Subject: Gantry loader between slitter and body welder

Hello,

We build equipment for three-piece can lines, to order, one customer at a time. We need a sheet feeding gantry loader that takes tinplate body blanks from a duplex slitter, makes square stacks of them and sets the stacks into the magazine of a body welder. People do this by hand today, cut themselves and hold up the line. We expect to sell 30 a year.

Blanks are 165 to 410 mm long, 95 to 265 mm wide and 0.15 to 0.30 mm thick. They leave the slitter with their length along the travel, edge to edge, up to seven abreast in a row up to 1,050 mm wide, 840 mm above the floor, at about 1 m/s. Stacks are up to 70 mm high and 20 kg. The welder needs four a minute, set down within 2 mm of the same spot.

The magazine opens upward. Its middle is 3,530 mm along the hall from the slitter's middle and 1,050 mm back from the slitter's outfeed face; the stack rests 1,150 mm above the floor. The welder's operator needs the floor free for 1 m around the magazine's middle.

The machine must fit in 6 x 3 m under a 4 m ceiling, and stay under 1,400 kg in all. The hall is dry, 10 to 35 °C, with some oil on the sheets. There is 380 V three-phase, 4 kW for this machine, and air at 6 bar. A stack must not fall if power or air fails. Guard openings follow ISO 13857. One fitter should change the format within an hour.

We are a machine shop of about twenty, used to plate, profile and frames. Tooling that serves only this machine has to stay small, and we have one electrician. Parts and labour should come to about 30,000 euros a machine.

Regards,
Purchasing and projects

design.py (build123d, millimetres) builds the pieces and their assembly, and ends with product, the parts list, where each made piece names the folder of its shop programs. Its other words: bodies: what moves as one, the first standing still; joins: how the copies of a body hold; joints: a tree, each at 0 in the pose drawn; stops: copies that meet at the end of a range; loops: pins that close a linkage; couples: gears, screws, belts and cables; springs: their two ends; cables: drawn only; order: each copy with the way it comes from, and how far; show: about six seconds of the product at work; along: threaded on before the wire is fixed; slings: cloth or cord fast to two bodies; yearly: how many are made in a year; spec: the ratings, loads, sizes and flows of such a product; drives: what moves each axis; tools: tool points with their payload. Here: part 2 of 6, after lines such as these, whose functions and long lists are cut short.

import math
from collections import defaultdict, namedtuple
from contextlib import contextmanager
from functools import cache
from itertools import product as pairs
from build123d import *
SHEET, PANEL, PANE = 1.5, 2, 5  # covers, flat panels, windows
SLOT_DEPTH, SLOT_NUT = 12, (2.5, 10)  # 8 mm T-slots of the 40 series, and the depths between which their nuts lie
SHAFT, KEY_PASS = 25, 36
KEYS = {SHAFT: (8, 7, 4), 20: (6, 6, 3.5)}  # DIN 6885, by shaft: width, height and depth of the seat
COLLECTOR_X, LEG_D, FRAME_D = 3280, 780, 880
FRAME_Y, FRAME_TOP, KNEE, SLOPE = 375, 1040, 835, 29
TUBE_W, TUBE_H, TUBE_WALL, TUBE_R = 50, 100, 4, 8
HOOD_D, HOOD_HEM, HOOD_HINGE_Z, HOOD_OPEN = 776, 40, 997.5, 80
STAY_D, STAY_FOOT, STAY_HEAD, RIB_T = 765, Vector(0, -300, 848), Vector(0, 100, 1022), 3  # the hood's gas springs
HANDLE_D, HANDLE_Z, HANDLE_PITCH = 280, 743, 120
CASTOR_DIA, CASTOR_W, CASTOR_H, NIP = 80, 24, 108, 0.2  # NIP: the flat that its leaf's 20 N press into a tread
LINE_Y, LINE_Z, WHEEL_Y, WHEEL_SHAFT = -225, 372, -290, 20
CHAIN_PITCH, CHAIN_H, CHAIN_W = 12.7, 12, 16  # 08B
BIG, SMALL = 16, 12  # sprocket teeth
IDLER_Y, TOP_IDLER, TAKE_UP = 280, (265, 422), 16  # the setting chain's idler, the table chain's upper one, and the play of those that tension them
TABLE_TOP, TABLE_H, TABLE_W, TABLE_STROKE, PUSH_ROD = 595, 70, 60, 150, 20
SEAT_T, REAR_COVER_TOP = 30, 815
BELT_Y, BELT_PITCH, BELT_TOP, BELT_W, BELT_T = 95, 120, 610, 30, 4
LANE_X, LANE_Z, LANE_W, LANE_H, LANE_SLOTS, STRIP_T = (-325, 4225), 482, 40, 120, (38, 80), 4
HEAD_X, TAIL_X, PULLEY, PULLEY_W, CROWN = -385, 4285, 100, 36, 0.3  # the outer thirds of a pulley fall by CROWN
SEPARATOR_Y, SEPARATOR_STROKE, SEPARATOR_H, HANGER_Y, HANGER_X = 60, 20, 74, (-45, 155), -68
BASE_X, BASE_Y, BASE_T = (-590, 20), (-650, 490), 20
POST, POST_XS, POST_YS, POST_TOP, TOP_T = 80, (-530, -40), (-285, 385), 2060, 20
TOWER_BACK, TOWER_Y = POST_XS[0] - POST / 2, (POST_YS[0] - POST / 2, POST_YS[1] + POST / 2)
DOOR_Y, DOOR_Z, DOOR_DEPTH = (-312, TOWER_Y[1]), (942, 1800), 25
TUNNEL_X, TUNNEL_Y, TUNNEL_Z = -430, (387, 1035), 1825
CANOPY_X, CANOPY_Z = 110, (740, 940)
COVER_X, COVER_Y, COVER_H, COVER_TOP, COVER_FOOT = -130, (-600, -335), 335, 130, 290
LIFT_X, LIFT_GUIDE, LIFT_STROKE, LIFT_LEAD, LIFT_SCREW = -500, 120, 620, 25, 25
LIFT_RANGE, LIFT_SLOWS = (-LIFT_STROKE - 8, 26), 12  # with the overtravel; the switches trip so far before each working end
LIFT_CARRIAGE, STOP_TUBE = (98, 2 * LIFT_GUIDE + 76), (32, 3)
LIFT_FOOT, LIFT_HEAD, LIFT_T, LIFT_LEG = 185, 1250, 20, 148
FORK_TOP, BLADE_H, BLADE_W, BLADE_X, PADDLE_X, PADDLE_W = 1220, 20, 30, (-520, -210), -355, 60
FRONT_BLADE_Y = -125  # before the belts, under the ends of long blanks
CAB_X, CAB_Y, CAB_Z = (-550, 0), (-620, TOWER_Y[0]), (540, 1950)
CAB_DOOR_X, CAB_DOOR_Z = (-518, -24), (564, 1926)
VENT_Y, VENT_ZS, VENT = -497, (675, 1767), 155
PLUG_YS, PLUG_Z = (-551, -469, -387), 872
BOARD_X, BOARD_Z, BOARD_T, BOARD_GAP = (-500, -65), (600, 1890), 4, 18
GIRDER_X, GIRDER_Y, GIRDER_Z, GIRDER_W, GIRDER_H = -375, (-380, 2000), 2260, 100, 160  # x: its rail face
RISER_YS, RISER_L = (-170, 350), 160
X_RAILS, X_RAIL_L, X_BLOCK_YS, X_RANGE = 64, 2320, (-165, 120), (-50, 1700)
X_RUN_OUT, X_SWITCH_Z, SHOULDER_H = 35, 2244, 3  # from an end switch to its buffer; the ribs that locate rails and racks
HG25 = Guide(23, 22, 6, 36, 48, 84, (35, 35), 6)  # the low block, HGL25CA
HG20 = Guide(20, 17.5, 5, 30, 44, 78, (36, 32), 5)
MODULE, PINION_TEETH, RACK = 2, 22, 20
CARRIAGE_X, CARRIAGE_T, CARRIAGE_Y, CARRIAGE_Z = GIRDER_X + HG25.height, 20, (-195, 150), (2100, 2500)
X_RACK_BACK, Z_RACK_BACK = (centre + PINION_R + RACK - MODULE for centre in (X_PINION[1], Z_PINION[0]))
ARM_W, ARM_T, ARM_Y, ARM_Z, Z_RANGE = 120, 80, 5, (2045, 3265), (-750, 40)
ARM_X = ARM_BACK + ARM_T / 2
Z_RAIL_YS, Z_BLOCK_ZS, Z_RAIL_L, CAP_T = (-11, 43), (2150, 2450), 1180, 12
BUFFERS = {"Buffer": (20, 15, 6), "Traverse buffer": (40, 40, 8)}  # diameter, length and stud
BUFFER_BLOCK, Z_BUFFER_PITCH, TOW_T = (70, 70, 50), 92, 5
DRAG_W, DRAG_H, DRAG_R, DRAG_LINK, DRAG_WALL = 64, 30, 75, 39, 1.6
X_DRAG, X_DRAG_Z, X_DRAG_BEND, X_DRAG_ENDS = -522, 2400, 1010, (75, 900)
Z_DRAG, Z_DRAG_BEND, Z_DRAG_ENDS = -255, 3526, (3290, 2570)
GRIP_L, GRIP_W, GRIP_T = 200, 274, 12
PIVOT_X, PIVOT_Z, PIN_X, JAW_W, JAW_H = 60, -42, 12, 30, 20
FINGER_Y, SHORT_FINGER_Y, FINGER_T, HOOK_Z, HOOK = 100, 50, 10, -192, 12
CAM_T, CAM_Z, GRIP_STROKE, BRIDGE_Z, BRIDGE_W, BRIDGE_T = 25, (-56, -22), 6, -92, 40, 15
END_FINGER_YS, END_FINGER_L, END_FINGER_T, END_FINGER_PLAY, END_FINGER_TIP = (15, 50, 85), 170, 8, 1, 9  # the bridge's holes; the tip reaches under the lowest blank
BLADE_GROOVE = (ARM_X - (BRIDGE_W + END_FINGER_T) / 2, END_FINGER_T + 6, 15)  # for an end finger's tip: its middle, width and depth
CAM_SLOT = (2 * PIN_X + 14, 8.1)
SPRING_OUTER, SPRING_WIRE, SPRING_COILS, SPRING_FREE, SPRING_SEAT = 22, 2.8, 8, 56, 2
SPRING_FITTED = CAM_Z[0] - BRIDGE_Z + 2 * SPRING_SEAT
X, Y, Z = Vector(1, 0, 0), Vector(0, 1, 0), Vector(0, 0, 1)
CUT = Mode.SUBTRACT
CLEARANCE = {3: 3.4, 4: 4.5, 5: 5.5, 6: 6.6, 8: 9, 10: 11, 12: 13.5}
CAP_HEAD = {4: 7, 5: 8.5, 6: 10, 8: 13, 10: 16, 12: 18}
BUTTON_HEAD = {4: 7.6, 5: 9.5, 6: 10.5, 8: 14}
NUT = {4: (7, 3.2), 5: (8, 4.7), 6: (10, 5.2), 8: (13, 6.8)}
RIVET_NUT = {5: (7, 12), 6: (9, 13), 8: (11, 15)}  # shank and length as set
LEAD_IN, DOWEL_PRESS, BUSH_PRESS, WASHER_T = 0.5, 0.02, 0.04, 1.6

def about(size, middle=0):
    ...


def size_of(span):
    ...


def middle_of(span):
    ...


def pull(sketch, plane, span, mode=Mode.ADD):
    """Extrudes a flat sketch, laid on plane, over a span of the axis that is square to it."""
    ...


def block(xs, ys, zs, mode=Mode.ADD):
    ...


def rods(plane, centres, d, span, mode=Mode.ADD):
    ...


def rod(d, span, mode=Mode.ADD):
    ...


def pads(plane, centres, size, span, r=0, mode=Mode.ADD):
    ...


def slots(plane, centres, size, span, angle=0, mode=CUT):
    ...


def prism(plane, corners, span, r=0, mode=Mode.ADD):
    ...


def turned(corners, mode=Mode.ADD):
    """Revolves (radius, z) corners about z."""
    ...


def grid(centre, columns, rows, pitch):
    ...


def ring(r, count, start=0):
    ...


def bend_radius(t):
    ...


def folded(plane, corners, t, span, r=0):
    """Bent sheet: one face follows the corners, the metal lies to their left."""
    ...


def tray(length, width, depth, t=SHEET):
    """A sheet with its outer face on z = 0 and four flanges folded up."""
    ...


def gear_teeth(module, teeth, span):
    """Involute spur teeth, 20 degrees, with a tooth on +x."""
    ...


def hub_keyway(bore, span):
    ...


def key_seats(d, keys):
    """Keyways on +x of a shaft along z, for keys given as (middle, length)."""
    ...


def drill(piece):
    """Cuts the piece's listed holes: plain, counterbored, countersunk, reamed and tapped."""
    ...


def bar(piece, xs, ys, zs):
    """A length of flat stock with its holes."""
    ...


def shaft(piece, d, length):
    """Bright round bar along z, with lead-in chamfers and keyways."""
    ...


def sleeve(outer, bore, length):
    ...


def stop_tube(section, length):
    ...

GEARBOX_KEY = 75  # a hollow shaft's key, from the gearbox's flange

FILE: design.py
def make_tunnel_guard():
    """A closed trough round the gripper's way out; y = 0 is its inner end, z = 0 its underside."""
    length, height, post_side = size_of(TUNNEL_Y), POST_TOP - TUNNEL_Z, TOWER_Y[1] + 3 - TUNNEL_Y[0]
    with BuildPart() as part:
        folded(Plane.XZ, [(TUNNEL_X, height), (TUNNEL_X, 0), (SHEET, 0), (SHEET, height)], SHEET, (post_side, length))
        block((0, SHEET), (0, post_side), (6, height))
        drill("Tunnel guard")
    return part.part


def make_guard_rail():
    return bar("Guard rail", about(20), (0, 600), (-40, 0))


def make_canopy():
    """Shields the conveyor's way in under the door; the origin is the middle of its top's rear edge."""
    half, drop, corner = size_of(TOWER_Y) / 2 - 2, size_of(CANOPY_Z), bend_radius(PANEL) + PANEL + 1
    with BuildPart() as part:
        folded(Plane.YZ, [(half, -drop), (half, 0), (-half, 0), (-half, -drop)], PANEL, (corner, CANOPY_X))
        prism(Plane.XZ, [(CANOPY_X, -20), (CANOPY_X, -drop), (35, -drop)], about(2 * half), mode=CUT)
        for s in (-1, 1):
            folded(Plane.XY, [(20, s * half), (0, s * half), (0, s * (half - 76))][::s], PANEL, (-drop, -corner))
        drill("Canopy")
    return part.part


def make_cover_front():
    """Front and top of the transformer's cover; the origin is the foot of its front face."""
    with BuildPart() as part:
        folded(Plane.XZ, [(25, PANEL), (0, PANEL), (0, COVER_H), (-COVER_TOP, COVER_H)], PANEL, about(size_of(COVER_Y)))
        slots(Plane.YZ, grid((-88, 125), 1, 6, (0, 20)), (64, 8), (-PANEL, 0))
        slots(Plane.YZ, [(0, 272)], (70, 20), (-PANEL, 0))  # to lift it by
        drill("Cover front")
    return part.part


def make_cover_back():
    """The air that enters low in the front leaves by the slots high in its slope."""
    top, foot = Vector(-COVER_TOP - PANEL, 0, COVER_H), Vector(-COVER_FOOT, 0, PANEL)
    with BuildPart() as part:
        folded(Plane.XZ, [(top.X, top.Z), (foot.X, foot.Z), (foot.X - 25, foot.Z)], PANEL, about(size_of(COVER_Y)))
        with BuildSketch(Plane(top, Y, Y.cross(foot - top))):
            with Locations(*grid((0, 80), 2, 6, (116, 20))):
                SlotOverall(100, 8)
        extrude(amount=2 * PANEL, both=True, mode=CUT)
        drill("Cover back")
    return part.part


def make_cover_side():
    with BuildPart() as part:
        prism(Plane.XZ, [(0, 0), (0, COVER_H), (-COVER_TOP, COVER_H), (-COVER_FOOT - 1, 0)], about(PANEL), 2)
        drill("Cover side")
    return part.part


# ---------------------------------------------------------------- lift


def make_lift_leg():
    return bar("Lift leg", about(100), about(25), (0, LIFT_FOOT - BASE_T))


def lift_plate(piece, xs, width):
    with BuildPart() as part:
        pads(Plane.XY, [(middle_of(xs), 0)], (size_of(xs), width), (0, LIFT_T), 5)
        rod(KEY_PASS, (0, LIFT_T), CUT)
        drill(piece)
    return part.part


def make_lift_foot_plate():
    return lift_plate("Lift foot plate", about(120), 2 * LIFT_LEG + 34)


def make_lift_head_plate():
    return lift_plate("Lift head plate", (-66, 45), 2 * LIFT_GUIDE + 60)


def make_guide_shaft():
    return shaft("Guide shaft", SHAFT, LIFT_HEAD - LIFT_FOOT - LIFT_T)


def make_stop_tube():
    """Stands on the foot plate under a lower collar, so that this can't slip."""
    return stop_tube(STOP_TUBE, LIFT_COLLAR_Z - LIFT_FOOT - LIFT_T)


LIFT_SWITCH_AT = (POST_XS[0] + POST / 2 + 23, BELT_Y + LIFT_CARRIAGE[1] / 2 + 27)


def make_switch_angle():
    """On the corner post; the lift's carriage passes its switch's face."""
    (x, y), face = LIFT_SWITCH_AT, POST_XS[0] + POST / 2
    with BuildPart() as part:
        folded(Plane.XY, [(face, POST_YS[1] - 5), (face, y - 4), (x + 15, y - 4)], 4, about(44))
        drill("Switch angle")
    return part.part


def make_lift_carriage():
    ys = (FRONT_BLADE_Y - BLADE_W / 2 - 8 - LIFT_Y, LIFT_CARRIAGE[1] / 2)
    with BuildPart() as part:
        pads(Plane.XY, [(4, middle_of(ys))], (LIFT_CARRIAGE[0], size_of(ys)), (0, LIFT_T), 8)
        drill("Lift carriage")
    return part.part


def make_lift_blade():
    """Narrow between the head pulleys, wide under the stack; with short blanks an end finger dips into its groove."""
    half = [(BLADE_X[0], BLADE_W / 2), (PADDLE_X, BLADE_W / 2), (PADDLE_X + 20, PADDLE_W / 2), (BLADE_X[1], PADDLE_W / 2)]
    with BuildPart() as part:
        prism(Plane.XY, half + [(x, -y) for x, y in half[::-1]], (0, BLADE_H), 5)
        block(about(BLADE_GROOVE[1], BLADE_GROOVE[0]), about(PADDLE_W), (BLADE_H - BLADE_GROOVE[2], BLADE_H), CUT)
        drill("Lift blade")
    return part.part


# ---------------------------------------------------------------- cabinet

CAB_W, CAB_DEPTH = size_of(CAB_X), size_of(CAB_Y)


def make_cabinet_shell():
    """Back and sides, with the door's jambs; the origin is the lower corner of its back, on the tower's front face."""
    hinge_jamb, latch_jamb, front = CAB_DOOR_X[0] - 2, CAB_DOOR_X[1] + 2, -CAB_DEPTH
    with BuildPart() as part:
        folded(Plane.XY, [(latch_jamb, front), (0, front), (0, 0), (-CAB_W, 0), (-CAB_W, front), (hinge_jamb, front)], SHEET, (SHEET, size_of(CAB_Z) - SHEET))
        pads(Plane.YZ, [(VENT_Y - CAB_Y[1], z - CAB_Z[0]) for z in VENT_ZS], (125, 125), (-SHEET, 0), 2, CUT)
        pads(Plane.YZ, [(y - CAB_Y[1], PLUG_Z - CAB_Z[0]) for y in PLUG_YS], (35, 65), (-SHEET, 0), 2, CUT)  # size 10B bulkhead housings
        drill("Cabinet shell")
    return part.part


def make_door_stop():
    """An angle inside the latch jamb; the door shuts against y = 0."""
    with BuildPart() as part:
        folded(Plane.XY, [(0, -20), (0, SHEET), (CAB_DOOR_X[1] - 18, SHEET)], SHEET, (0, size_of(CAB_DOOR_Z)))
    return part.part


def cap_sheet(piece, side):
    """Outer face on z = 0, with the door's sill folded up at y = 0."""
    sill = sorted(side * (x - middle_of(CAB_X)) for x in (CAB_DOOR_X[0] - 1, CAB_DOOR_X[1] + 1))
    with BuildPart() as part:
        block(about(CAB_W), (0, CAB_DEPTH), (0, SHEET))
        block((sill[0], sill[1]), (0, 6), (0, SHEET), CUT)
        folded(Plane.YZ, [(0, CAB_DOOR_Z[0] - CAB_Z[0] - 2), (0, 0), (20, 0)], SHEET, (sill[0] + 1.5, sill[1] - 1.5))
        drill(piece)
    return part.part


def make_cabinet_floor():
    return cap_sheet("Cabinet floor", 1)


def make_cabinet_roof():
    return cap_sheet("Cabinet roof", -1)


PANEL_AT, BUTTON_XS, BUTTON_ZS, LATCH_AT = (-349, 1633), (-195, -128), (1690, 1627), (-120, 1247)


def make_cabinet_door():
    """Outer face on z = 0, x upward."""
    local = lambda x, z: (z - middle_of(CAB_DOOR_Z), x - middle_of(CAB_DOOR_X))
    with BuildPart() as part:
        tray(size_of(CAB_DOOR_Z), size_of(CAB_DOOR_X), DOOR_DEPTH)
        pads(Plane.XY, [local(*PANEL_AT)], (132, 152), (0, SHEET), 1, CUT)
        rods(Plane.XY, [local(x, z) for x, z in pairs(BUTTON_XS, BUTTON_ZS)], 22.5, (0, SHEET), CUT)  # IEC 60947-5-1 buttons
        drill("Cabinet door")
    return part.part


def make_mounting_plate():
    return bar("Mounting plate", about(size_of(BOARD_X)), (-BOARD_T, 0), (0, size_of(BOARD_Z)))


def make_plate_spacer():
    return sleeve(16, 6.6, BOARD_GAP)


# ---------------------------------------------------------------- beam, carriage and arm

GIRDER_WALL, GIRDER_SOLE, GIRDER_BOSS, SEAT_STOCK = 12, 20, (38, 68), 0.5
ARM_WALL, ARM_BOSS = 12, (28, 48)
# Across each section: the milled seats of rails and rack, and the ribs against whose milled flanks they lie
GIRDER_SEATS = [about(HG25.rail_w, -X_RAILS), about(RACK, GIRDER_Z - X_RACK_BACK + RACK / 2), about(HG25.rail_w, X_RAILS)]
GIRDER_RIBS = [(GIRDER_SEATS[0][1], GIRDER_SEATS[1][0]), (GIRDER_SEATS[2][0] - 6, GIRDER_SEATS[2][0])]
ARM_SEATS = [about(RACK, Z_RACK_BACK - ARM_Y - RACK / 2)] + [about(HG20.rail_w, y - ARM_Y) for y in Z_RAIL_YS]
ARM_RIBS = [(ARM_SEATS[0][1], ARM_SEATS[1][0]), (ARM_SEATS[2][0] - 6, ARM_SEATS[2][0])]


def rail_seats(x, seats, ribs, stock):
    """In a sketch: ribs on the face at x; as extruded, seats and flanks carry stock."""
    for span in ribs:
        with Locations((x, middle_of(span))):
            Rectangle(2 * SHOULDER_H, size_of(span) + 2 * stock)
    for span in seats if stock else ():
        with Locations((x, middle_of(span))):
            Rectangle(2 * stock, size_of(span) - 4)


def girder_section(stock=0):
    """Two-chamber extrusion, with y downward: a thick face on +x for the rails, a thick sole for the risers, screw bosses in the corners."""
    w, h = GIRDER_W / 2, GIRDER_H / 2
    with BuildSketch() as section:
        Rectangle(GIRDER_W, GIRDER_H)
        chamfer(section.vertices(), 2)
        for s, skin in ((1, GIRDER_SOLE), (-1, GIRDER_WALL)):
            corners = [(12 - w, 5), (w - GIRDER_WALL, 5), (w - GIRDER_WALL, 44), (w - 24, 54), (w - 24, h - skin), (24 - w, h - skin), (24 - w, 54), (12 - w, 44)]
            Polygon(*[(x, s * z) for x, z in corners][::s], align=None, mode=CUT)
        with Locations(*grid((0, 0), 2, 2, (24, GIRDER_H))):
            Rectangle(8, 8, mode=CUT)
        with Locations(*grid((-w, 0), 1, 2, (0, 100))):
            Rectangle(8, 8, mode=CUT)
        rail_seats(w, GIRDER_SEATS, GIRDER_RIBS, stock)
    return section.sketch


def make_beam():
    with BuildPart() as part:
        pull(girder_section(), Plane.XY, (0, size_of(GIRDER_Y)))
        drill("Beam")
    return part.part


def make_beam_end_plate():
    with BuildPart() as part:
        pads(Plane.XY, [(0, 0)], (GIRDER_W, GIRDER_H), (0, 8), 3)
        rod(14, (0, 8), CUT)
        drill("Beam end plate")
    return part.part


RISER_H = GIRDER_Z - GIRDER_H / 2 - POST_TOP - TOP_T


def make_riser():
    return bar("Riser", about(GIRDER_W), about(RISER_L), (0, RISER_H))


def make_buffer_block():
    """Stands on the beam's face; the carriage comes from -y."""
    return bar("Buffer block", (0, BUFFER_BLOCK[0]), (0, BUFFER_BLOCK[1]), about(BUFFER_BLOCK[2]))


def make_chain_tray():
    """Behind the beam, under the cable chain's lower run."""
    width = GIRDER_X - GIRDER_W - X_DRAG + DRAG_W / 2 + 8
    with BuildPart() as part:
        folded(Plane.XZ, [(-width, 25), (-width, 0), (0, 0), (0, 70)], PANEL, (0, GIRDER_Y[1] - X_DRAG_ENDS[1] + 10))
        drill("Chain tray")
    return part.part


def make_carriage_plate():
    with BuildPart() as part:
        pads(Plane.YZ, [(0, 0)], (size_of(CARRIAGE_Y), size_of(CARRIAGE_Z)), (0, CARRIAGE_T), 6)
        drill("Carriage plate")
    return part.part


def make_pinion_cover():
    with BuildPart() as part:
        folded(Plane.XY, [(0, -30), (0, 0), (38, 0), (38, 62)][::-1], PANEL, about(110))
        drill("Pinion cover")
    return part.part


def make_chain_tow_arm():
    """Reaches back over the beam to the traverse chain's moving end."""
    with BuildPart() as part:
        folded(Plane.XZ, [(X_DRAG - DRAG_W / 2 - CARRIAGE_X, 0), (0, 0), (0, 50)], TOW_T, about(66))
        drill("Chain tow arm")
    return part.part


def chain_angle(piece, foot, height):
    """Holds an end of the upright cable chain against x = 0."""
    with BuildPart() as part:
        folded(Plane.XZ, [(0, height), (0, 0), (foot, 0)], 3, about(DRAG_W))
        drill(piece)
    return part.part


def make_carriage_chain_angle():
    return chain_angle("Carriage chain angle", CARRIAGE_X + CARRIAGE_T - (Z_DRAG - 2 * DRAG_R + DRAG_H / 2), Z_DRAG_ENDS[1] + 40 - CARRIAGE_Z[1])


def make_arm_chain_angle():
    return chain_angle("Arm chain angle", 45, Z_DRAG_ENDS[0] + 40 - ARM_Z[1] - CAP_T)


def arm_section(stock=0):
    """Hollow extrusion: a thick back on -x for rails and rack, grooves in front and sides, screw bosses in the corners."""
    t, w = ARM_T / 2, ARM_W / 2
    with BuildSketch() as section:
        Rectangle(ARM_T, ARM_W)
        chamfer(section.vertices(), 2)
        Rectangle(ARM_T - 2 * ARM_WALL, 64, mode=CUT)
        Rectangle(34, ARM_W - 20, mode=CUT)
        with Locations(*grid((t, 0), 1, 5, (0, 20))):
            Rectangle(7, 6, mode=CUT)
        with Locations(*grid((0, 0), 2, 2, (24, ARM_W))):
            Rectangle(6, 7, mode=CUT)
        rail_seats(-t, ARM_SEATS, ARM_RIBS, stock)
    return section.sketch


def make_arm():
    with BuildPart() as part:
        pull(arm_section(), Plane.XY, (0, size_of(ARM_Z)))
        drill("Arm")
    return part.part


def make_arm_cap():
    """Overhangs at the back, where it meets the buffer on top of the carriage."""
    xs = (CARRIAGE_X - ARM_X, ARM_T / 2)
    with BuildPart() as part:
        pads(Plane.XY, [(middle_of(xs), 0)], (size_of(xs), ARM_W), (0, CAP_T), 4)
        pads(Plane.XY, [(Z_DRAG - ARM_X, 0)], (24, 50), (0, CAP_T), 8, CUT)  # hose and sensor lead
        drill("Arm cap")
    return part.part


# ---------------------------------------------------------------- gripper

JAW_L = GRIP_W - 2 * GRIP_T - 0.4
CARRIER_Z = (PIVOT_Z - JAW_H / 2 - 30, PIVOT_Z - JAW_H / 2)
FINGER_HOLES, FINGER_SLOT = (-7, 7), (30, -20, 106, 6.6)  # the slot: its middle, length and width


def make_gripper_body():
    with BuildPart() as part:
        pads(Plane.XY, [(0, 0)], (GRIP_L, GRIP_W), (-GRIP_T, 0), 5)
        pads(Plane.XY, grid((0, 0), 1, 2, (0, 190)), (140, 36), (-GRIP_T, 0), 12, CUT)
        rod(20, (-GRIP_T, 0), CUT)
        drill("Gripper body")
    return part.part


def make_gripper_cheek():
    half = [(BRIDGE_W / 2 - 1, BRIDGE_Z - 16), (BRIDGE_W / 2 - 1, PIVOT_Z - 16), (PIVOT_X + 22, PIVOT_Z - 16), (PIVOT_X + 22, -GRIP_T)]
    with BuildPart() as part:
        prism(Plane.XZ, half + [(-x, z) for x, z in half[::-1]], about(GRIP_T), 6)
        drill("Gripper cheek")
    return part.part


def make_spring_bridge():
    return bar("Spring bridge", about(BRIDGE_W), about(GRIP_W - 2 * GRIP_T), (-BRIDGE_T, 0))


def make_jaw_bar():
    return bar("Jaw bar", about(JAW_W), about(JAW_L), about(JAW_H))


def make_jaw_lever():
    """From the jaw bar at x = 0 in to the cam pin."""
    reach = PIVOT_X - JAW_W / 2 - PIN_X
    with BuildPart() as part:
        prism(Plane.XZ, [(0, -JAW_H / 2), (0, JAW_H / 2), (-reach - 9, JAW_H / 2), (-reach - 9, -JAW_H / 2)], about(12))
        fillet(part.edges().filter_by(Axis.Y).group_by(Axis.X)[0], 8)
        drill("Jaw lever")
    return part.part


def make_finger_carrier():
    """Its slot sets the finger for blanks of 95 to 265; x = 0 lies under the pivot."""
    with BuildPart() as part:
        block(about(FINGER_SLOT[2] + 8, FINGER_SLOT[0]), about(FINGER_T), (-size_of(CARRIER_Z), 0))
        slots(Plane.XZ, [FINGER_SLOT[:2]], FINGER_SLOT[2:], about(FINGER_T))
        drill("Finger carrier")
    return part.part


def make_finger():
    """The stack lies against x = 0 and on z = 0; the hook falls toward its tip, so that it swings out without lifting the stack."""
    top = CARRIER_Z[0] + 22 - HOOK_Z
    with BuildPart() as part:
        prism(Plane.XZ, [(0, 0), (0, top - 30), (-14, top - 24), (-14, top), (14, top), (14, 30), (10, -8), (-HOOK + 5, -8), (-HOOK, -4), (-HOOK, -1.5)], about(FINGER_T))
        drill("Finger")
    return part.part


def make_end_finger():
    """Stands at the stack's end, from above its top to under its lowest blank, and keeps it on the traverse; y = 0 is its face, z = 0 the slot that sets it for 165 to 410."""
    tip = HOOK_Z - END_FINGER_TIP - BRIDGE_Z + BRIDGE_T / 2
    with BuildPart() as part:
        prism(Plane.YZ, [(-END_FINGER_L, -11), (0, -11), (0, tip + 4), (3, tip), (10, tip), (18, -11), (18, 11), (-END_FINGER_L, 11)], about(END_FINGER_T), 2)
        slots(Plane.YZ, [(-END_FINGER_L / 2, 0)], (END_FINGER_L - 2 * END_FINGER_T, CLEARANCE[6]), about(END_FINGER_T))
    return part.part


def make_slotted_cam():
    with BuildPart() as part:
        block(about(50), about(CAM_T), CAM_Z)
        slots(Plane.XZ, [(0, PIVOT_Z)], CAM_SLOT, about(CAM_T))
        drill("Slotted cam")
    return part.part


def make_jaw_spring():
    with BuildPart() as part:
        rod(SPRING_OUTER, (0, SPRING_FITTED))
        rod(SPRING_OUTER - 2 * SPRING_WIRE, (0, SPRING_FITTED), CUT)
    return part.part


# ---------------------------------------------------------------- bought: fasteners


def hexagon(across, span, mode=Mode.ADD):
    with BuildSketch() as shape:
        RegularPolygon(across / 2, 6, major_radius=False)
    pull(shape.sketch, Plane.XY, span, mode)


def make_screw(standard, d, length):
    with BuildPart() as part:
        shank = [(0, -length), (d / 2 - 0.5, -length), (d / 2, 0.5 - length)]
        if standard == "ISO4762":
            turned(shank + [(d / 2, 0), (CAP_HEAD[d] / 2, 0), (CAP_HEAD[d] / 2, 0.9 * d), (0.45 * CAP_HEAD[d], d), (0, d)])
            hexagon(0.75 * d, (0.45 * d, d), CUT)
        elif standard == "ISO7380":
            r = BUTTON_HEAD[d] / 2
            turned(shank + [(d / 2, 0), (r, 0), (r, 0.08 * d), (0.85 * r, 0.27 * d), (0.42 * r, 0.55 * d), (0, 0.55 * d)])
            hexagon(0.6 * d, (0.22 * d, d), CUT)
        elif standard == "ISO10642":
            turned(shank + [(d / 2, -0.62 * d), (1.12 * d, 0), (0, 0)])
            hexagon(0.6 * d, (-0.4 * d, 0), CUT)
        elif standard == "ISO4017":
            turned(shank + [(d / 2, 0), (0, 0)])
            hexagon(NUT[d][0], (0, 0.66 * d))
        else:
            turned(shank + [(d / 2, 0), (0, 0)])
            hexagon(0.5 * d, (-0.4 * d, 0), CUT)
    return part.part


def make_nut(d):
    with BuildPart() as part:
        hexagon(NUT[d][0], (0, NUT[d][1]))
        rod(d, (0, NUT[d][1]), CUT)
    return part.part


def make_dowel(d, length):
    with BuildPart() as part:
        rod(d, (0, length))
        chamfer(part.edges().filter_by(GeomType.CIRCLE), d / 10)
    return part.part


def make_key(length, d=SHAFT):
    """As it lies in its shaft along z."""
    width, height, seat = KEYS[d]
    with BuildPart() as part:
        slots(Plane.YZ, [(0, 0)], (length, width), (d / 2 - seat, d / 2 - seat + height), 90, Mode.ADD)
    return part.part


def make_ring(outer, bore, length, piece=None):
    with BuildPart() as part:
        rod(outer, (0, length))
        rod(bore, (0, length), CUT)
        drill(piece)
    return part.part


def make_slot_nut(d):
    """For the T-slot along x whose mouth lies on z = 0; its sprung ball is left off."""
    top, foot = SLOT_NUT
    half = [(3.9, -top), (3.9, -4), (8, -4), (8, -7), (5.5, -foot)]
    with BuildPart() as part:
        prism(Plane.YZ, half + [(-y, z) for y, z in half[::-1]], about(20))
        rod(d, (-foot, 0), CUT)
    return part.part


RIVET_PLAIN = 5


def make_rivet_nut(d):
    """Flush with the wall's face at z = 0; its bulge behind the wall is left off."""
    shank, length = RIVET_NUT[d]
    with BuildPart() as part:
        turned([(d / 2 + 0.2, 0), (shank / 2, 0), (shank / 2, -length), (d / 2, -length), (d / 2, -RIVET_PLAIN), (d / 2 + 0.2, -RIVET_PLAIN)])
    return part.part


SHOULDER = 20


def make_shoulder_screw():
    with BuildPart() as part:
        turned([(0, 5.5), (6.5, 5.5), (6.5, 0), (4, 0), (4, -SHOULDER), (3, -SHOULDER), (3, -SHOULDER - 11), (0, -SHOULDER - 11)])
        hexagon(4, (2.2, 5.5), CUT)
    return part.part


LUG_TAIL = Vector(20, 0, 2.5)


def make_cable_lug():
    with BuildPart() as part:
        rod(12, (0, 1))
        block((0, 10), about(4), (0, 1))
        rods(Plane.YZ, [(0, LUG_TAIL.Z + 0.1)], 5, (8, LUG_TAIL.X))
        rod(6.4, (0, 1), CUT)
    return part.part


def make_clinch_nut():
    with BuildPart() as part:
        turned([(2.5, -0.9), (3.2, -0.9), (3.2, 0), (4.35, 0), (4.35, 2), (2.5, 2)])
    return part.part


def make_gland():
    """M25 x 1.5, its shoulder on z = 0."""
    with BuildPart() as part:
        turned([(0, -9), (12.5, -9), (12.5, 0), (14, 0), (14, 22), (11, 27), (0, 27)])
        hexagon(30, (0, 6))
        rod(20, (-9, 27), CUT)
    return part.part


GROMMETS = {"Cable bush": (12, 9, TUBE_W), "Panel grommet": (12, 8, PANEL), "Beam grommet": (18, 14, GIRDER_WALL), "Top plate grommet": (70, 64, TOP_T)}  # hole, bore, wall


def make_grommet(piece):
    """Rubber, pushed in along z up to its collar."""
    hole_d, bore, wall = GROMMETS[piece]
    r = hole_d / 2 + 0.2
    with BuildPart() as part:
        turned([(bore / 2, -2), (r + 2, -2), (r + 2, 0), (r, 0), (r, wall - 1), (r - 0.7, wall - 0.5), (bore / 2, wall - 0.5)])
    return part.part


def make_lock_nut(d, across, height):
    with BuildPart() as part:
        hexagon(across, (0, height))
        rod(d, (0, height), CUT)
    return part.part


# ---------------------------------------------------------------- bought: drives and guides

Worm = namedtuple("Worm", "centres reach below thick middle")
WORM_50, WORM_63 = Worm(50, 60, 84, 92, 75), Worm(63, 72, 102, 103, 82)
GEARBOX_BOLTS = grid((0, 0), 2, 2, (68, 68))


def hollow_shaft_outline(worm, play=0):
    mid = worm.middle
    return [(0, 22 - play), (20 + play, 22 - play), (20 + play, mid - 10 - play), (38 + play, mid - 10 - play), (38 + play, mid + 10 + play), (20 + play, mid + 10 + play),
            (20 + play, mid + worm.thick / 2 + 14), (0, mid + worm.thick / 2 + 14)]


MOTOR_L, MOTOR_GLAND = 210, Vector(95, 63, 70)
Gearmotor = namedtuple("Gearmotor", "worm length side box")  # side: where the worm lies; box: how the terminal box is turned
GEARMOTORS = {"Roller": Gearmotor(WORM_50, 300, -1, 90), "Table": Gearmotor(WORM_63, 330, 1, 90), "Conveyor": Gearmotor(WORM_50, 300, -1, 90), "Lift": Gearmotor(WORM_50, 330, 1, 180)}


def motor_place(name):
    worm, length, side, box = GEARMOTORS[name]
    return Pos(length - MOTOR_L, side * worm.centres, worm.middle) * Rot(box, 0, 0)


@cache
def induction_motor():
    """Frame 71 along +x from its flange: finned stator, terminal box toward +z with its gland toward +y, fan cowl with its grille."""
    centre, stator = [(0, 0)], (18, MOTOR_L - 60)
    with BuildPart() as part:
        pads(Plane.YZ, centre, (126, 126), (0, stator[0]), 26)
        pads(Plane.YZ, centre, (132, 132), (stator[1], MOTOR_L - 28), 34)
        rods(Plane.YZ, centre, 126, (MOTOR_L - 28, MOTOR_L))
        fillet(part.edges().group_by(Axis.X)[-1], 12)
        rods(Plane.YZ, ring(70, 4, 45), 9, (MOTOR_L - 28, MOTOR_L - 24))
        pads(Plane.XY, [(MOTOR_GLAND.X, 0)], (86, 86), (50, 98), 8)
        rods(Plane.XZ, [(MOTOR_GLAND.X, MOTOR_GLAND.Z)], 24, (43, MOTOR_GLAND.Y))
        with BuildSketch() as fins:
            Circle(57)
            with PolarLocations(60, 28):
                Rectangle(14, 4)
        pull(fins.sketch, Plane.YZ, stator)
        pads(Plane.YZ, [p for p in grid((0, 0), 7, 7, (12, 12)) if 8 < math.hypot(*p) < 43], (8, 8), (MOTOR_L - 4, MOTOR_L), mode=CUT)
    return part.part


def make_gearmotor(name):
    """Worm gearbox on an output flange at z = 0, with its motor toward +x."""
    worm, length, side, _ = GEARMOTORS[name]
    mid, axis, across = worm.middle, (side * worm.centres, worm.middle), about(worm.thick, worm.middle)
    ys = sorted((-side * worm.reach, side * worm.below))
    with BuildPart() as part:
        pads(Plane.XY, [(0, 0)], (90, 90), (0, 14), 8)
        rod(76, (14, across[0]))
        pads(Plane.XY, [(0, middle_of(ys))], (2 * worm.reach, size_of(ys)), across, 8)
        rod(84, (across[1], across[1] + 3))
        rods(Plane.YZ, [axis], 62, (-worm.reach - 3, worm.reach))
        rods(Plane.YZ, [axis], 52, (-worm.reach - 3, -worm.reach - 1), CUT)  # the worm's end seal
        rods(Plane.YZ, [axis], 88, (worm.reach - 8, length - MOTOR_L))
        turned(hollow_shaft_outline(worm, 0.05)[:-2] + [(20.05, across[1] + 3), (0, across[1] + 3)], CUT)
        rod(KEY_PASS, (0, 22), CUT)
        rod(84, (0, 1.5), CUT)
        drill(f"{name} gearmotor")
        pads(Plane.XY, grid((0, middle_of(ys)), 2, 5, (2 * worm.reach - 16, 26)), (12, 16), (across[1] - 10, across[1]), mode=CUT)
        pads(Plane.YZ, grid((middle_of(ys), mid), 7, 2, (18, worm.thick - 16)), (10, 8), (-worm.reach, 6 - worm.reach), mode=CUT)
        add(motor_place(name) * induction_motor())
    return part.part


def make_hollow_shaft(name, bore=SHAFT):
    with BuildPart() as part:
        turned(hollow_shaft_outline(GEARMOTORS[name].worm))
        rod(bore, (0, 200), CUT)
        hub_keyway(bore, (0, 200))
        drill(f"{name} hollow shaft")
    return part.part


BEARING_BOLTS, BEARING_FLANGE = {bore: grid((0, 0), 2, 1, (pitch, 0)) for bore, pitch in ((20, 71), (25, 75))}, 8  # UFL004 and UFL005


def insert_outline(bore, play=0):
    r = bore / 2 + 5 + play
    return [(0, 2), (r, 2), (r, 8 - play), (r + 3, 8 - play), (r + 3, 14 + play), (r, 14 + play), (r, 30), (0, 30)]


def flange_bearing(piece, bore):
    """Two-bolt oval flange with its sealed outer ring."""
    with BuildPart() as part:
        with BuildSketch() as oval:
            with Locations(*BEARING_BOLTS[bore]):
                Circle(11)
            tip = BEARING_BOLTS[bore][1][0] + 4.5
            Polygon((-tip, -10), (-12, -27.5), (12, -27.5), (tip, -10), (tip, 10), (12, 27.5), (-12, 27.5), (-tip, 10), align=None)
            Circle(30)
        pull(oval.sketch, Plane.XY, (0, BEARING_FLANGE))
        rod(56, (BEARING_FLANGE, 16))
        turned(insert_outline(bore, 0.05), CUT)
        rod(bore + 6, (0, 2), CUT)
        drill(piece)
    return part.part


def bearing_insert(piece, bore):
    with BuildPart() as part:
        turned(insert_outline(bore))
        rod(bore, (0, 30), CUT)
        drill(piece)
    return part.part


def make_bronze_bush(bore, length):
    """Its flange lies above z = 0."""
    r, seat = bore / 2 + 0.03, (bore + 6 + BUSH_PRESS) / 2
    with BuildPart() as part:
        turned([(r, -length), (seat, -length), (seat, 0), (bore / 2 + 6, 0), (bore / 2 + 6, 3), (r, 3)])
    return part.part


Bushing = namedtuple("Bushing", "bore body length flange circle")
Collar = namedtuple("Collar", "outer length screw")
COLLARS = {20: Collar(32, 14, 6), 25: Collar(40, 16, 8)}  # DIN 705
LMF20, LMF25 = Bushing(20, 32, 42, 54, 43), Bushing(25, 40, 112, 62, 51)
TABLE_COLLAR_ZS = [LANE_Z - SEAT_T - 8 + z for z in (LMF20.length, -TABLE_STROKE - COLLARS[PUSH_ROD].length)]


def ball_bushing(piece, size):
    """Its flange lies above z = 0."""
    with BuildPart() as part:
        rod(size.flange, (0, 8))
        rod(size.body, (8 - size.length, 0))
        rod(size.bore + 0.06, (-size.length, 8), CUT)
        drill(piece)
    return part.part


def pitch_radius(teeth):
    return CHAIN_PITCH / 2 / math.sin(math.pi / teeth)


def sprocket(piece, teeth, bore, hub=0):
    """Teeth about z = 0, between shoulders that carry the chain's plates."""
    r = pitch_radius(teeth)
    with BuildPart() as part:
        rod(2 * r + 7, about(7))
        rods(Plane.XY, ring(r, teeth), 8.6, about(7), CUT)
        rods(Plane.XY, ring(r + 3.6, teeth), 10.4, about(7), CUT)
        rod(2 * r - CHAIN_H, about(20))
        if hub:
            rod(bore + 14, (10, 20.8))
        rod(bore, (-10, 21), CUT)
        if bore == SHAFT:
            hub_keyway(bore, (-10, 21))
        drill(piece)
    return part.part

def runs(wheels, offset=0):
    """The straight runs round (u, v, radius) wheels, anticlockwise; a negative radius lies outside the loop."""
    for (u0, v0, r0), (u1, v1, r1) in zip(wheels, wheels[1:] + wheels[:1]):
        angle = math.atan2(v1 - v0, u1 - u0) + math.asin((r0 - r1) / math.hypot(u1 - u0, v1 - v0))
        out = Vector(math.sin(angle), -math.cos(angle))
        yield Vector(u0, v0) + out * (r0 + offset), Vector(u1, v1) + out * (r1 + offset)


def endless(wheels, thickness):
    with BuildSketch() as band:
        for offset, mode in ((thickness / 2, Mode.ADD), (-thickness / 2, CUT)):
            lines = list(runs(wheels, offset))
            with BuildLine():
                for (a, b), (c, _) in zip(lines, lines[1:] + lines[:1]):
                    Line(a, b)
                    TangentArc(b, c, tangent=b - a)
            make_face(mode=mode)
    return band.sketch


# The table chain rises in two runs, one at each end of the cross bar. One take-up tensions it, the other levels the bar.
BIG_R, SMALL_R = pitch_radius(BIG), pitch_radius(SMALL)
LIFTING_YS = (LINE_Y + BIG_R, TOP_IDLER[0] + BIG_R)
TABLE_TAKE_UPS = [(LIFTING_YS[1] - SMALL_R, 70, SMALL_R), (TOP_IDLER[0] - BIG_R - SMALL_R, 100, -SMALL_R)]
TABLE_WHEELS = [(LINE_Y, LINE_Z, BIG_R), (LINE_Y - BIG_R + SMALL_R, 55, SMALL_R), TABLE_TAKE_UPS[0], (*TOP_IDLER, BIG_R), TABLE_TAKE_UPS[1], (LIFTING_YS[0] + BIG_R, 95, -BIG_R)]
SET_WHEELS = [(WHEEL_Y, LINE_Z, SMALL_R), (IDLER_Y, LINE_Z, SMALL_R)]


def roller_chain(wheels, clamped):
    """Rollers are drawn on the free runs only, not on the wheels or on the runs along which clamps travel."""
    rollers = [a + (b - a).normalized() * k * CHAIN_PITCH for run, (a, b) in enumerate(runs(wheels)) if run not in clamped for k in range(2, int((b - a).length / CHAIN_PITCH) - 1)]
    with BuildPart() as part:
        for s in (-1, 1):
            pull(endless(wheels, CHAIN_H), Plane.YZ, about(4, s * (CHAIN_W / 2 - 2)))
        rods(Plane.YZ, rollers, 8.5, about(CHAIN_W - 8))
    return part.part


CASTOR_AXLE, CASTOR_STEM = CASTOR_DIA / 2 - CASTOR_H, 12


def make_castor_fork():
    """Hangs by its stem from z = 0, with its axle along x."""
    with BuildPart() as part:
        prism(Plane.YZ, [(-20, 0), (-11, CASTOR_AXLE - 11), (11, CASTOR_AXLE - 11), (20, 0)], about(CASTOR_W + 12), 2)
        rods(Plane.YZ, [(0, CASTOR_AXLE)], 13, about(CASTOR_W + 18))
        block(about(CASTOR_W + 6), about(40), (CASTOR_AXLE - 11, -3), CUT)
        rods(Plane.YZ, [(0, CASTOR_AXLE)], 8, about(CASTOR_W + 6))
        rod(8, (0, CASTOR_STEM))
    return part.part


def make_castor_wheel():
    with BuildPart() as part:
        rods(Plane.YZ, [(0, CASTOR_AXLE)], CASTOR_DIA, about(CASTOR_W))
        fillet(part.edges().filter_by(GeomType.CIRCLE), 4)
        rods(Plane.YZ, [(0, CASTOR_AXLE)], 22, about(CASTOR_W + 5.8))
        rods(Plane.YZ, [(0, CASTOR_AXLE)], 8.06, about(CASTOR_W + 6), CUT)
    return part.part


def make_belt():
    r = (PULLEY + BELT_T) / 2
    with BuildPart() as part:
        pull(endless([(0, 0, r), (TAIL_X - HEAD_X, 0, r)], BELT_T), Plane.XZ, about(BELT_W))
    return part.part


LIFT_JOURNAL, LIFT_SCREW_Z = 20, (LIFT_FOOT - 135, LIFT_HEAD + LIFT_T + 32)
LIFT_COLLAR_Z = FORK_TOP - BLADE_H + 8 - LMF25.length + LIFT_RANGE[0] - COLLARS[SHAFT].length


def make_ball_screw():
    """With machined ends and the keyway of the lower one; z = 0 is its lower end."""
    base = LIFT_SCREW_Z[0]
    with BuildPart() as part:
        rod(LIFT_JOURNAL, (0, size_of(LIFT_SCREW_Z)))
        rod(LIFT_SCREW, (LIFT_FOOT + LIFT_T + 30 - base, LIFT_HEAD + LIFT_T + 2 - base))
        key_seats(LIFT_JOURNAL, [(LIFT_FOOT - GEARBOX_KEY - base, 40)])
    return part.part


def make_ball_nut():
    with BuildPart() as part:
        rod(74, (0, 12))
        rod(47, (-52, 0))
        rod(LIFT_SCREW + 0.1, (-52, 12), CUT)
        drill("Ball nut")
    return part.part


def rail_outline(guide, play=0):
    w, h = guide.rail_w / 2 + play, guide.rail_h
    half = [(w, -play), (w, 0.3 * h + play), (w - 3, 0.42 * h + play), (w - 3, 0.6 * h - play), (w, 0.72 * h - play), (w, h - 2 + play), (w - 2, h + play)]
    return half + [(-y, z) for y, z in half[::-1]]


def guide_rail(piece, guide, length):
    with BuildPart() as part:
        prism(Plane.YZ, rail_outline(guide), about(length))
        drill(piece)
    return part.part


def guide_block(piece, guide):
    """With end caps and wipers; z = 0 is the rail's seat."""
    with BuildPart() as part:
        block(about(guide.block_l - 26), about(guide.block_w), (5, guide.height))
        block(about(guide.block_l), about(guide.block_w - 2), (5, guide.height - 1))
        prism(Plane.YZ, rail_outline(guide, 0.04), about(guide.block_l), mode=CUT)
        drill(piece)
    return part.part


def rack(piece, length):
    """Along x, its back on y = 0, a tooth gap at every whole pitch."""
    pitch, lean, line = math.pi * MODULE, math.tan(math.radians(20)), RACK - MODULE
    gap = [(-pitch / 4 - MODULE * lean, RACK), (-pitch / 4 + 1.25 * MODULE * lean, line - 1.25 * MODULE)]
    gap += [(-x, y) for x, y in gap[::-1]]
    teeth = [(k * pitch + x, y) for k in range(1, int(length / pitch)) for x, y in gap]
    with BuildPart() as part:
        prism(Plane.XY, [(length, RACK), (length, 0), (0, 0), (0, RACK), *teeth], (0, RACK))
        drill(piece)
    return part.part


def pinion(piece):
    """Teeth above z = 0, hub below."""
    with BuildPart() as part:
        gear_teeth(MODULE, PINION_TEETH, (0, 18))
        rod(34, (-14, 0))
        rod(20, (-14, 18), CUT)
        hub_keyway(20, (-14, 18))
        drill(piece)
    return part.part


REDUCER_L, REDUCER_BOLTS, SERVO_L = 105, ring(35, 4, 45), {"Traverse": 110, "Arm": 150}


def reducer_housing(piece):
    """80 mm planetary stage: face on z = 0, pilot of 60 below it, the motor's adapter on top."""
    with BuildPart() as part:
        rod(60, (-4, 0))
        rod(80, (0, 72))
        pads(Plane.XY, [(0, 0)], (80, 80), (72, REDUCER_L), 6)
        turned([(0, -4), (12.55, -4), (12.55, 29.9), (30, 29.9), (30, 60.1), (16, 60.1), (16, REDUCER_L - 3), (35, REDUCER_L - 3), (35, REDUCER_L), (0, REDUCER_L)], CUT)
        drill(piece)
    return part.part


def make_reducer_shaft(length):
    """The planet carrier with its keyed output shaft."""
    with BuildPart() as part:
        turned([(0, -length), (9.5, -length), (10, 0.5 - length), (10, -6), (12.5, -6), (12.5, 30), (29, 30), (29, 60), (7, 60), (7, 40), (0, 40)])
        block((9, 12), about(6), (2 - length, 30 - length))
    return part.part


def make_servo(length):
    """80 mm frame: pilot 70, bolt circle 90, with its encoder cap and two sockets."""
    with BuildPart() as part:
        rod(70, (-3, 0))
        pads(Plane.XY, [(0, 0)], (80, 80), (0, length - 26), 5)
        pads(Plane.XY, ring(50, 4, 45), (22, 22), (9, length), 5, CUT)
        rods(Plane.XY, ring(45, 4, 45), 8.5, (9, 14))
        rod(68, (length - 26, length))
        pads(Plane.XY, [(0, 42)], (26, 16), (length - 62, length - 38), 3)
        pads(Plane.XY, [(0, 38)], (20, 16), (length - 22, length - 6), 3)
        turned([(0, -3), (9.55, -3), (9.55, 17.9), (22.5, 17.9), (22.5, length - 39.9), (0, length - 39.9)], CUT)
    return part.part


def make_servo_rotor(length):
    """With the sun pinion on its 19 shaft."""
    with BuildPart() as part:
        turned([(0, -63), (6, -63), (6, -40), (9.5, -40), (9.5, 18), (22, 18), (22, length - 40), (0, length - 40)])
    return part.part


def make_buffer(piece):
    across, length, stud = BUFFERS[piece]
    with BuildPart() as part:
        rod(across, (0, length))
        fillet(part.edges().sort_by(Axis.Z)[-1], 3)
        rod(stud, (-stud, 0))
    return part.part


def cable_chain(piece, lengths, plates):
    """Two runs toward -x from a bend about the origin; plates says on which side of each run's end its bracket lies."""
    half, links = DRAG_H / 2, []
    for s, length in zip((1, -1), lengths):
        links += [Location((-x, s * DRAG_R, 0), s * 90) for x in range(DRAG_LINK // 2, int(length) - 50, DRAG_LINK)]
    links += [Location((x, y, 0), -75 + 30 * k) for k, (x, y) in enumerate(ring(DRAG_R, 12, -75)[:6])]
    with BuildSketch() as side:
        Circle(DRAG_R + half)
        Circle(DRAG_R - half, mode=CUT)
        split(bisect_by=Plane.YZ)
        for s, length in zip((1, -1), lengths):
            with Locations((-length / 2, s * DRAG_R)):
                Rectangle(length, DRAG_H)
        with Locations(*links):
            with Locations((-half, DRAG_LINK / 2 - 2), (half, DRAG_LINK / 2 - 2)):
                Rectangle(18, 2, mode=CUT)
            Circle(4, mode=CUT)
    with BuildSketch() as rungs:
        with Locations(*links):
            with Locations((DRAG_WALL / 2 - half + 0.5, -2), (half - DRAG_WALL / 2 - 0.5, -2)):
                Rectangle(DRAG_WALL, 22)
    inside = DRAG_W / 2 - DRAG_WALL
    with BuildPart() as part:
        pads(Plane.XY, [(20 - length, s * DRAG_R + plate * (half - DRAG_WALL / 2)) for s, length, plate in zip((1, -1), lengths, plates)], (40, DRAG_WALL), about(2 * inside))
        drill(piece)
        walls = [extrude(Pos(0, 0, z) * side.sketch, DRAG_WALL, Z, mode=Mode.PRIVATE) for z in (inside, -DRAG_W / 2)]
        add(walls + [extrude(Pos(0, 0, -inside) * rungs.sketch, 2 * inside, Z, mode=Mode.PRIVATE)])
    return part.part


def make_traverse_chain():
    return cable_chain("Traverse chain", [X_DRAG_BEND - y for y in X_DRAG_ENDS], (-1, -1))


def make_arm_chain():
    return cable_chain("Arm chain", [Z_DRAG_BEND - z for z in Z_DRAG_ENDS], (-1, 1))


# ---------------------------------------------------------------- bought: air

GRIP_CYLINDER_H, SQUARING_STROKE = 50, 10


def make_grip_cylinder():
    with BuildPart() as part:
        pads(Plane.XY, [(0, 0)], (52, 52), (0, GRIP_CYLINDER_H), 5)
        turned([(0, 0), (8.03, 0), (8.03, 32 - GRIP_STROKE), (20.03, 32 - GRIP_STROKE), (20.03, 42), (0, 42)], CUT)
        rod(10, (GRIP_CYLINDER_H, GRIP_CYLINDER_H + 12))  # push-in fitting
        drill("Grip cylinder")
    return part.part


def make_grip_piston():
    with BuildPart() as part:
        turned([(0, CAM_Z[1] - 9), (4, CAM_Z[1] - 9), (4, CAM_Z[1]), (8, CAM_Z[1]), (8, 32), (20, 32), (20, 42), (0, 42)])
    return part.part


def make_squaring_cylinder():
    """Twin-rod cylinder on z = 0; it pushes toward -y from its front face at y = 0."""
    with BuildPart() as part:
        block(about(62), (0, 82), (0, 25))
        rods(Plane.XZ, grid((0, 12.5), 2, 1, (28, 0)), 8.06, (0, 20), CUT)
        rods(Plane.XZ, grid((0, 12.5), 2, 1, (28, 0)), 16.06, (30 - SQUARING_STROKE, 38), CUT)
        drill("Squaring cylinder")
    return part.part


def make_squaring_piston():
    with BuildPart() as part:
        block(about(60), (-13, -1), (1, 24))
        rods(Plane.XZ, grid((0, 12.5), 2, 1, (28, 0)), 8, (-1, 30))
        rods(Plane.XZ, grid((0, 12.5), 2, 1, (28, 0)), 16, (30, 38))
        drill("Squaring piston")
    return part.part


SEPARATOR_GUIDES = grid((0, 0), 1, 2, (0, 78))


def make_separator_cylinder():
    """Guided cylinder on z = 0; it pushes upward."""
    with BuildPart() as part:
        pads(Plane.XY, [(0, 0)], (48, 112), (0, 60), 2)
        rods(Plane.XY, SEPARATOR_GUIDES + [(0, 0)], 16.06, (12, 60), CUT)
        rod(32.06, (12, 22 + SEPARATOR_STROKE), CUT)
        drill("Separator cylinder")
    return part.part


def make_separator_piston():
    with BuildPart() as part:
        pads(Plane.XY, [(0, 0)], (40, 110), (62, SEPARATOR_H), 2)
        rods(Plane.XY, SEPARATOR_GUIDES + [(0, 0)], 16, (14, 62))
        rod(32, (12, 22))
        drill("Separator piston")
    return part.part


def make_air_unit():
    """Shut-off valve with its G1/4 inlet, filter-regulator with gauge, and oiler, on a wall bracket at x = 0."""
    with BuildPart() as part:
        block((0, 3), about(60), (110, 185))
        block((3, 40), about(26), (112, 150))
        pads(Plane.XY, grid((50, 0), 1, 2, (0, 90)), (56, 64), (105, 150), 6)
        rods(Plane.XY, grid((50, 0), 1, 2, (0, 90)), 48, (0, 105))
        fillet(part.edges().group_by(Axis.Z)[0], 12)
        slots(Plane.YZ, grid((0, 52), 2, 1, (90, 0)), (70, 9), (71, 75), 90)  # the bowls' sight slots
        rods(Plane.XY, [(50, -45)], 38, (150, 200))
        rods(Plane.XY, [(50, 45)], 22, (150, 176))
        rods(Plane.YZ, [(-20, 125)], 46, (78, 98))
        rods(Plane.XZ, [(50, 127)], 24, (-102, -77))
        rods(Plane.XZ, [(50, 127)], 13.2, (-102, -90), CUT)
        drill("Air unit")
    return part.part


VALVES = grid((0, 0), 1, 5, (0, 36))


def make_valve_island():
    with BuildPart() as part:
        block(about(70), about(220), (0, 22))
        pads(Plane.XY, VALVES, (66, 30), (22, 48), 3)
        drill("Valve island")
    return part.part


# ---------------------------------------------------------------- bought: fittings and electrics

HINGE_AXIS, HINGE_HOLE, HINGE_LUG, HINGE_OPEN = 6, 17, 16, 110


def hinge_leaf(piece, side):
    """Axis along x; the frame's leaf lies toward -y, the door's toward +y, with a lug that comes to bear on the frame."""
    with BuildPart() as part:
        block(about(60), sorted((side * 6.5, side * 24)), (0, 3))
        for span in ([about(28)] if side > 0 else [(-30, -14.1), (14.1, 30)]):
            block(span, sorted((0, side * 7)), (0, 3))
            rods(Plane.YZ, [(0, HINGE_AXIS)], 10, span)
        if side > 0:
            with Locations(Pos(0, 0, HINGE_AXIS) * Rot(-HINGE_OPEN, 0, 0)):
                block(about(20), (-HINGE_LUG, 0), (-HINGE_AXIS, 0))
        else:
            block(about(21), (-HINGE_LUG - 2, 0), (0, 3), CUT)
        rods(Plane.YZ, [(0, HINGE_AXIS)], 5.06 if side > 0 else 5, about(60), CUT if side > 0 else Mode.ADD)
        drill(piece)
    return part.part


def stay_reach(opened):
    """From a gas spring's foot to its head."""
    hinge = Vector(0, FRAME_Y + HINGE_AXIS, HOOD_HINGE_Z)
    return hinge + (STAY_HEAD - hinge).rotate(Axis.X, -opened) - STAY_FOOT


STAY_L, STAY_EYE = stay_reach(0).length, 9.6
STAY_STROKE, STAY_PISTON = stay_reach(HOOD_OPEN).length - STAY_L, (STAY_L - 34, STAY_L - 24)


def stay_eye(z):
    rods(Plane.YZ, [(0, z)], 18, about(STAY_EYE))
    rods(Plane.YZ, [(0, z)], 8.1, about(STAY_EYE), CUT)


def make_gas_spring_rod():
    """Along z from its eye."""
    with BuildPart() as part:
        turned([(0, 6), (4.5, 6), (4.5, 16), (5, 16), (5, STAY_PISTON[0]), (9.95, STAY_PISTON[0]), (9.95, STAY_PISTON[1]), (0, STAY_PISTON[1])])
        stay_eye(0)
    return part.part


def make_gas_spring_tube():
    mouth, guide = 32, STAY_PISTON[0] - STAY_STROKE
    with BuildPart() as part:
        turned([(5.03, mouth), (11, mouth), (11, STAY_L - 18), (4.5, STAY_L - 16), (4.5, STAY_L - 6), (0, STAY_L - 6), (0, STAY_L - 21), (10, STAY_L - 21), (10, guide), (5.03, guide)])
        stay_eye(STAY_L)
    return part.part


def make_handle():
    half = [(HANDLE_PITCH / 2 + 12, 0), (HANDLE_PITCH / 2 + 12, 12), (53, 12), (46, 40)]
    under = [(47, 0), (37, 28)]
    with BuildPart() as part:
        prism(Plane.XZ, half + [(-x, z) for x, z in half[::-1]] + [(-x, z) for x, z in under] + under[::-1], about(28), 3)
        drill("Handle")
    return part.part


def make_handwheel():
    """Dished disc of 140 with a turning grip; its hub bears on z = 0."""
    with BuildPart() as part:
        turned([(0, 0), (19, 0), (19, 22), (56, 24), (58, 18), (68, 18), (70, 22), (70, 34), (68, 38), (58, 38), (54, 30), (19, 30), (17, 42), (0, 42)])
        rods(Plane.XY, [(62, 0)], 18, (38, 78))
        fillet(part.edges().sort_by(Axis.Z)[-1], 6)
        rod(WHEEL_SHAFT, (0, 40), CUT)
        drill("Handwheel")
    return part.part


def make_proximity_switch():
    """M12 x 1, its face on z = 0."""
    with BuildPart() as part:
        rod(12, (0, 40))
        rod(10, (40, 50))
    return part.part


def casing(piece, size, r=3):
    """A plain housing that stands on z = 0."""
    with BuildPart() as part:
        pads(Plane.XY, [(0, 0)], size[:2], (0, size[2]), r)
        drill(piece)
    return part.part


GUARD_SWITCH, GUARD_SCREWS, GUARD_GAP = (25, 88, 13), grid((4.5, 0), 1, 2, (0, 78)), LEG_D - HOOD_D  # switch and actuator sense toward -x
JUNCTION = (130, 130, 120)


def make_pot_magnet():
    with BuildPart() as part:
        rod(25, (0, DOOR_DEPTH - SHEET))
        drill("Door magnet")
    return part.part


def make_junction_box():
    """With a screw lug at each side and a seam under its lid."""
    with BuildPart() as part:
        pads(Plane.XY, [(0, 0)], (40, JUNCTION[1] + 36), (0, 4), 4)
        pads(Plane.XY, [(0, 0)], JUNCTION[:2], (0, JUNCTION[2] - 16), 5)
        pads(Plane.XY, [(0, 0)], (JUNCTION[0] + 4, JUNCTION[1] + 4), (JUNCTION[2] - 16, JUNCTION[2]), 7)
        drill("Junction box")
    return part.part


BOX_L, BOX_W, BOX_H, BOX_BUTTONS = 270, 72, 66, grid((0, 0), 1, 5, (0, 48))


def make_button_box():
    with BuildPart() as part:
        pads(Plane.XY, [(0, 0)], (BOX_W, BOX_L), (0, BOX_H), 8)
        chamfer(part.edges().group_by(Axis.Z)[-1], 3)
        rods(Plane.XZ, [(0, 28)], 28, about(BOX_L + 4))
        rods(Plane.XY, BOX_BUTTONS, 22, (BOX_H - 36, BOX_H), CUT)
        drill("Button box")
    return part.part


def make_button(head, height):
    """22 mm operator: its bezel bears on z = 0."""
    with BuildPart() as part:
        turned([(0, -34), (11, -34), (11, 0), (14.5, 0), (14.5, 6), (11, 7), (11, height - 9), (head / 2, height - 8), (head / 2, height - 3), (head / 2 - 4, height), (0, height)])
    return part.part


def make_touch_panel():
    with BuildPart() as part:
        pads(Plane.XY, [(0, 0)], (174, 154), (0, 9), 5)
        pads(Plane.XY, [(0, 4)], (140, 108), (8, 9), mode=CUT)
        pads(Plane.XY, [(0, 0)], (151, 131), (-36, 0), 1)
        drill("Touch panel")
    return part.part


LATCH_AXIS, LATCH_CAM = 42, about(6, -DOOR_DEPTH - SHEET - 3.3)


def make_swing_handle():
    """The latch's housing; the sector in the end of its boss lets the cam turn a quarter."""
    with BuildPart() as part:
        pads(Plane.XY, [(0, 0)], (135, 28), (0, 9), 5)
        rods(Plane.XY, [(-38, 0)], 18, (9, 13))
        rods(Plane.XY, [(LATCH_AXIS, 0)], 22, (LATCH_CAM[0], 0))
        block((0, LATCH_AXIS + 6), (-20, 6), (LATCH_CAM[0], LATCH_CAM[1] + 0.1), CUT)
        rods(Plane.XY, [(LATCH_AXIS, 0)], 11.06, (LATCH_CAM[0], 9), CUT)
        drill("Swing handle")
    return part.part


def make_latch_spindle():
    """With the lever, toward +x, and a square for the cam."""
    with BuildPart() as part:
        pads(Plane.XY, [(28, 0)], (72, 16), (9.1, 12), 4)
        rod(11, (LATCH_CAM[1], 9.1))
        pads(Plane.XY, [(0, 0)], (7, 7), (LATCH_CAM[0] + 0.2, LATCH_CAM[1]))
        drill("Latch spindle")
    return part.part


def make_latch_cam():
    with BuildPart() as part:
        slots(Plane.XY, [(42, 0)], (96, 12), LATCH_CAM, mode=Mode.ADD)
        pads(Plane.XY, [(0, 0)], (7.1, 7.1), LATCH_CAM, mode=CUT)
    return part.part
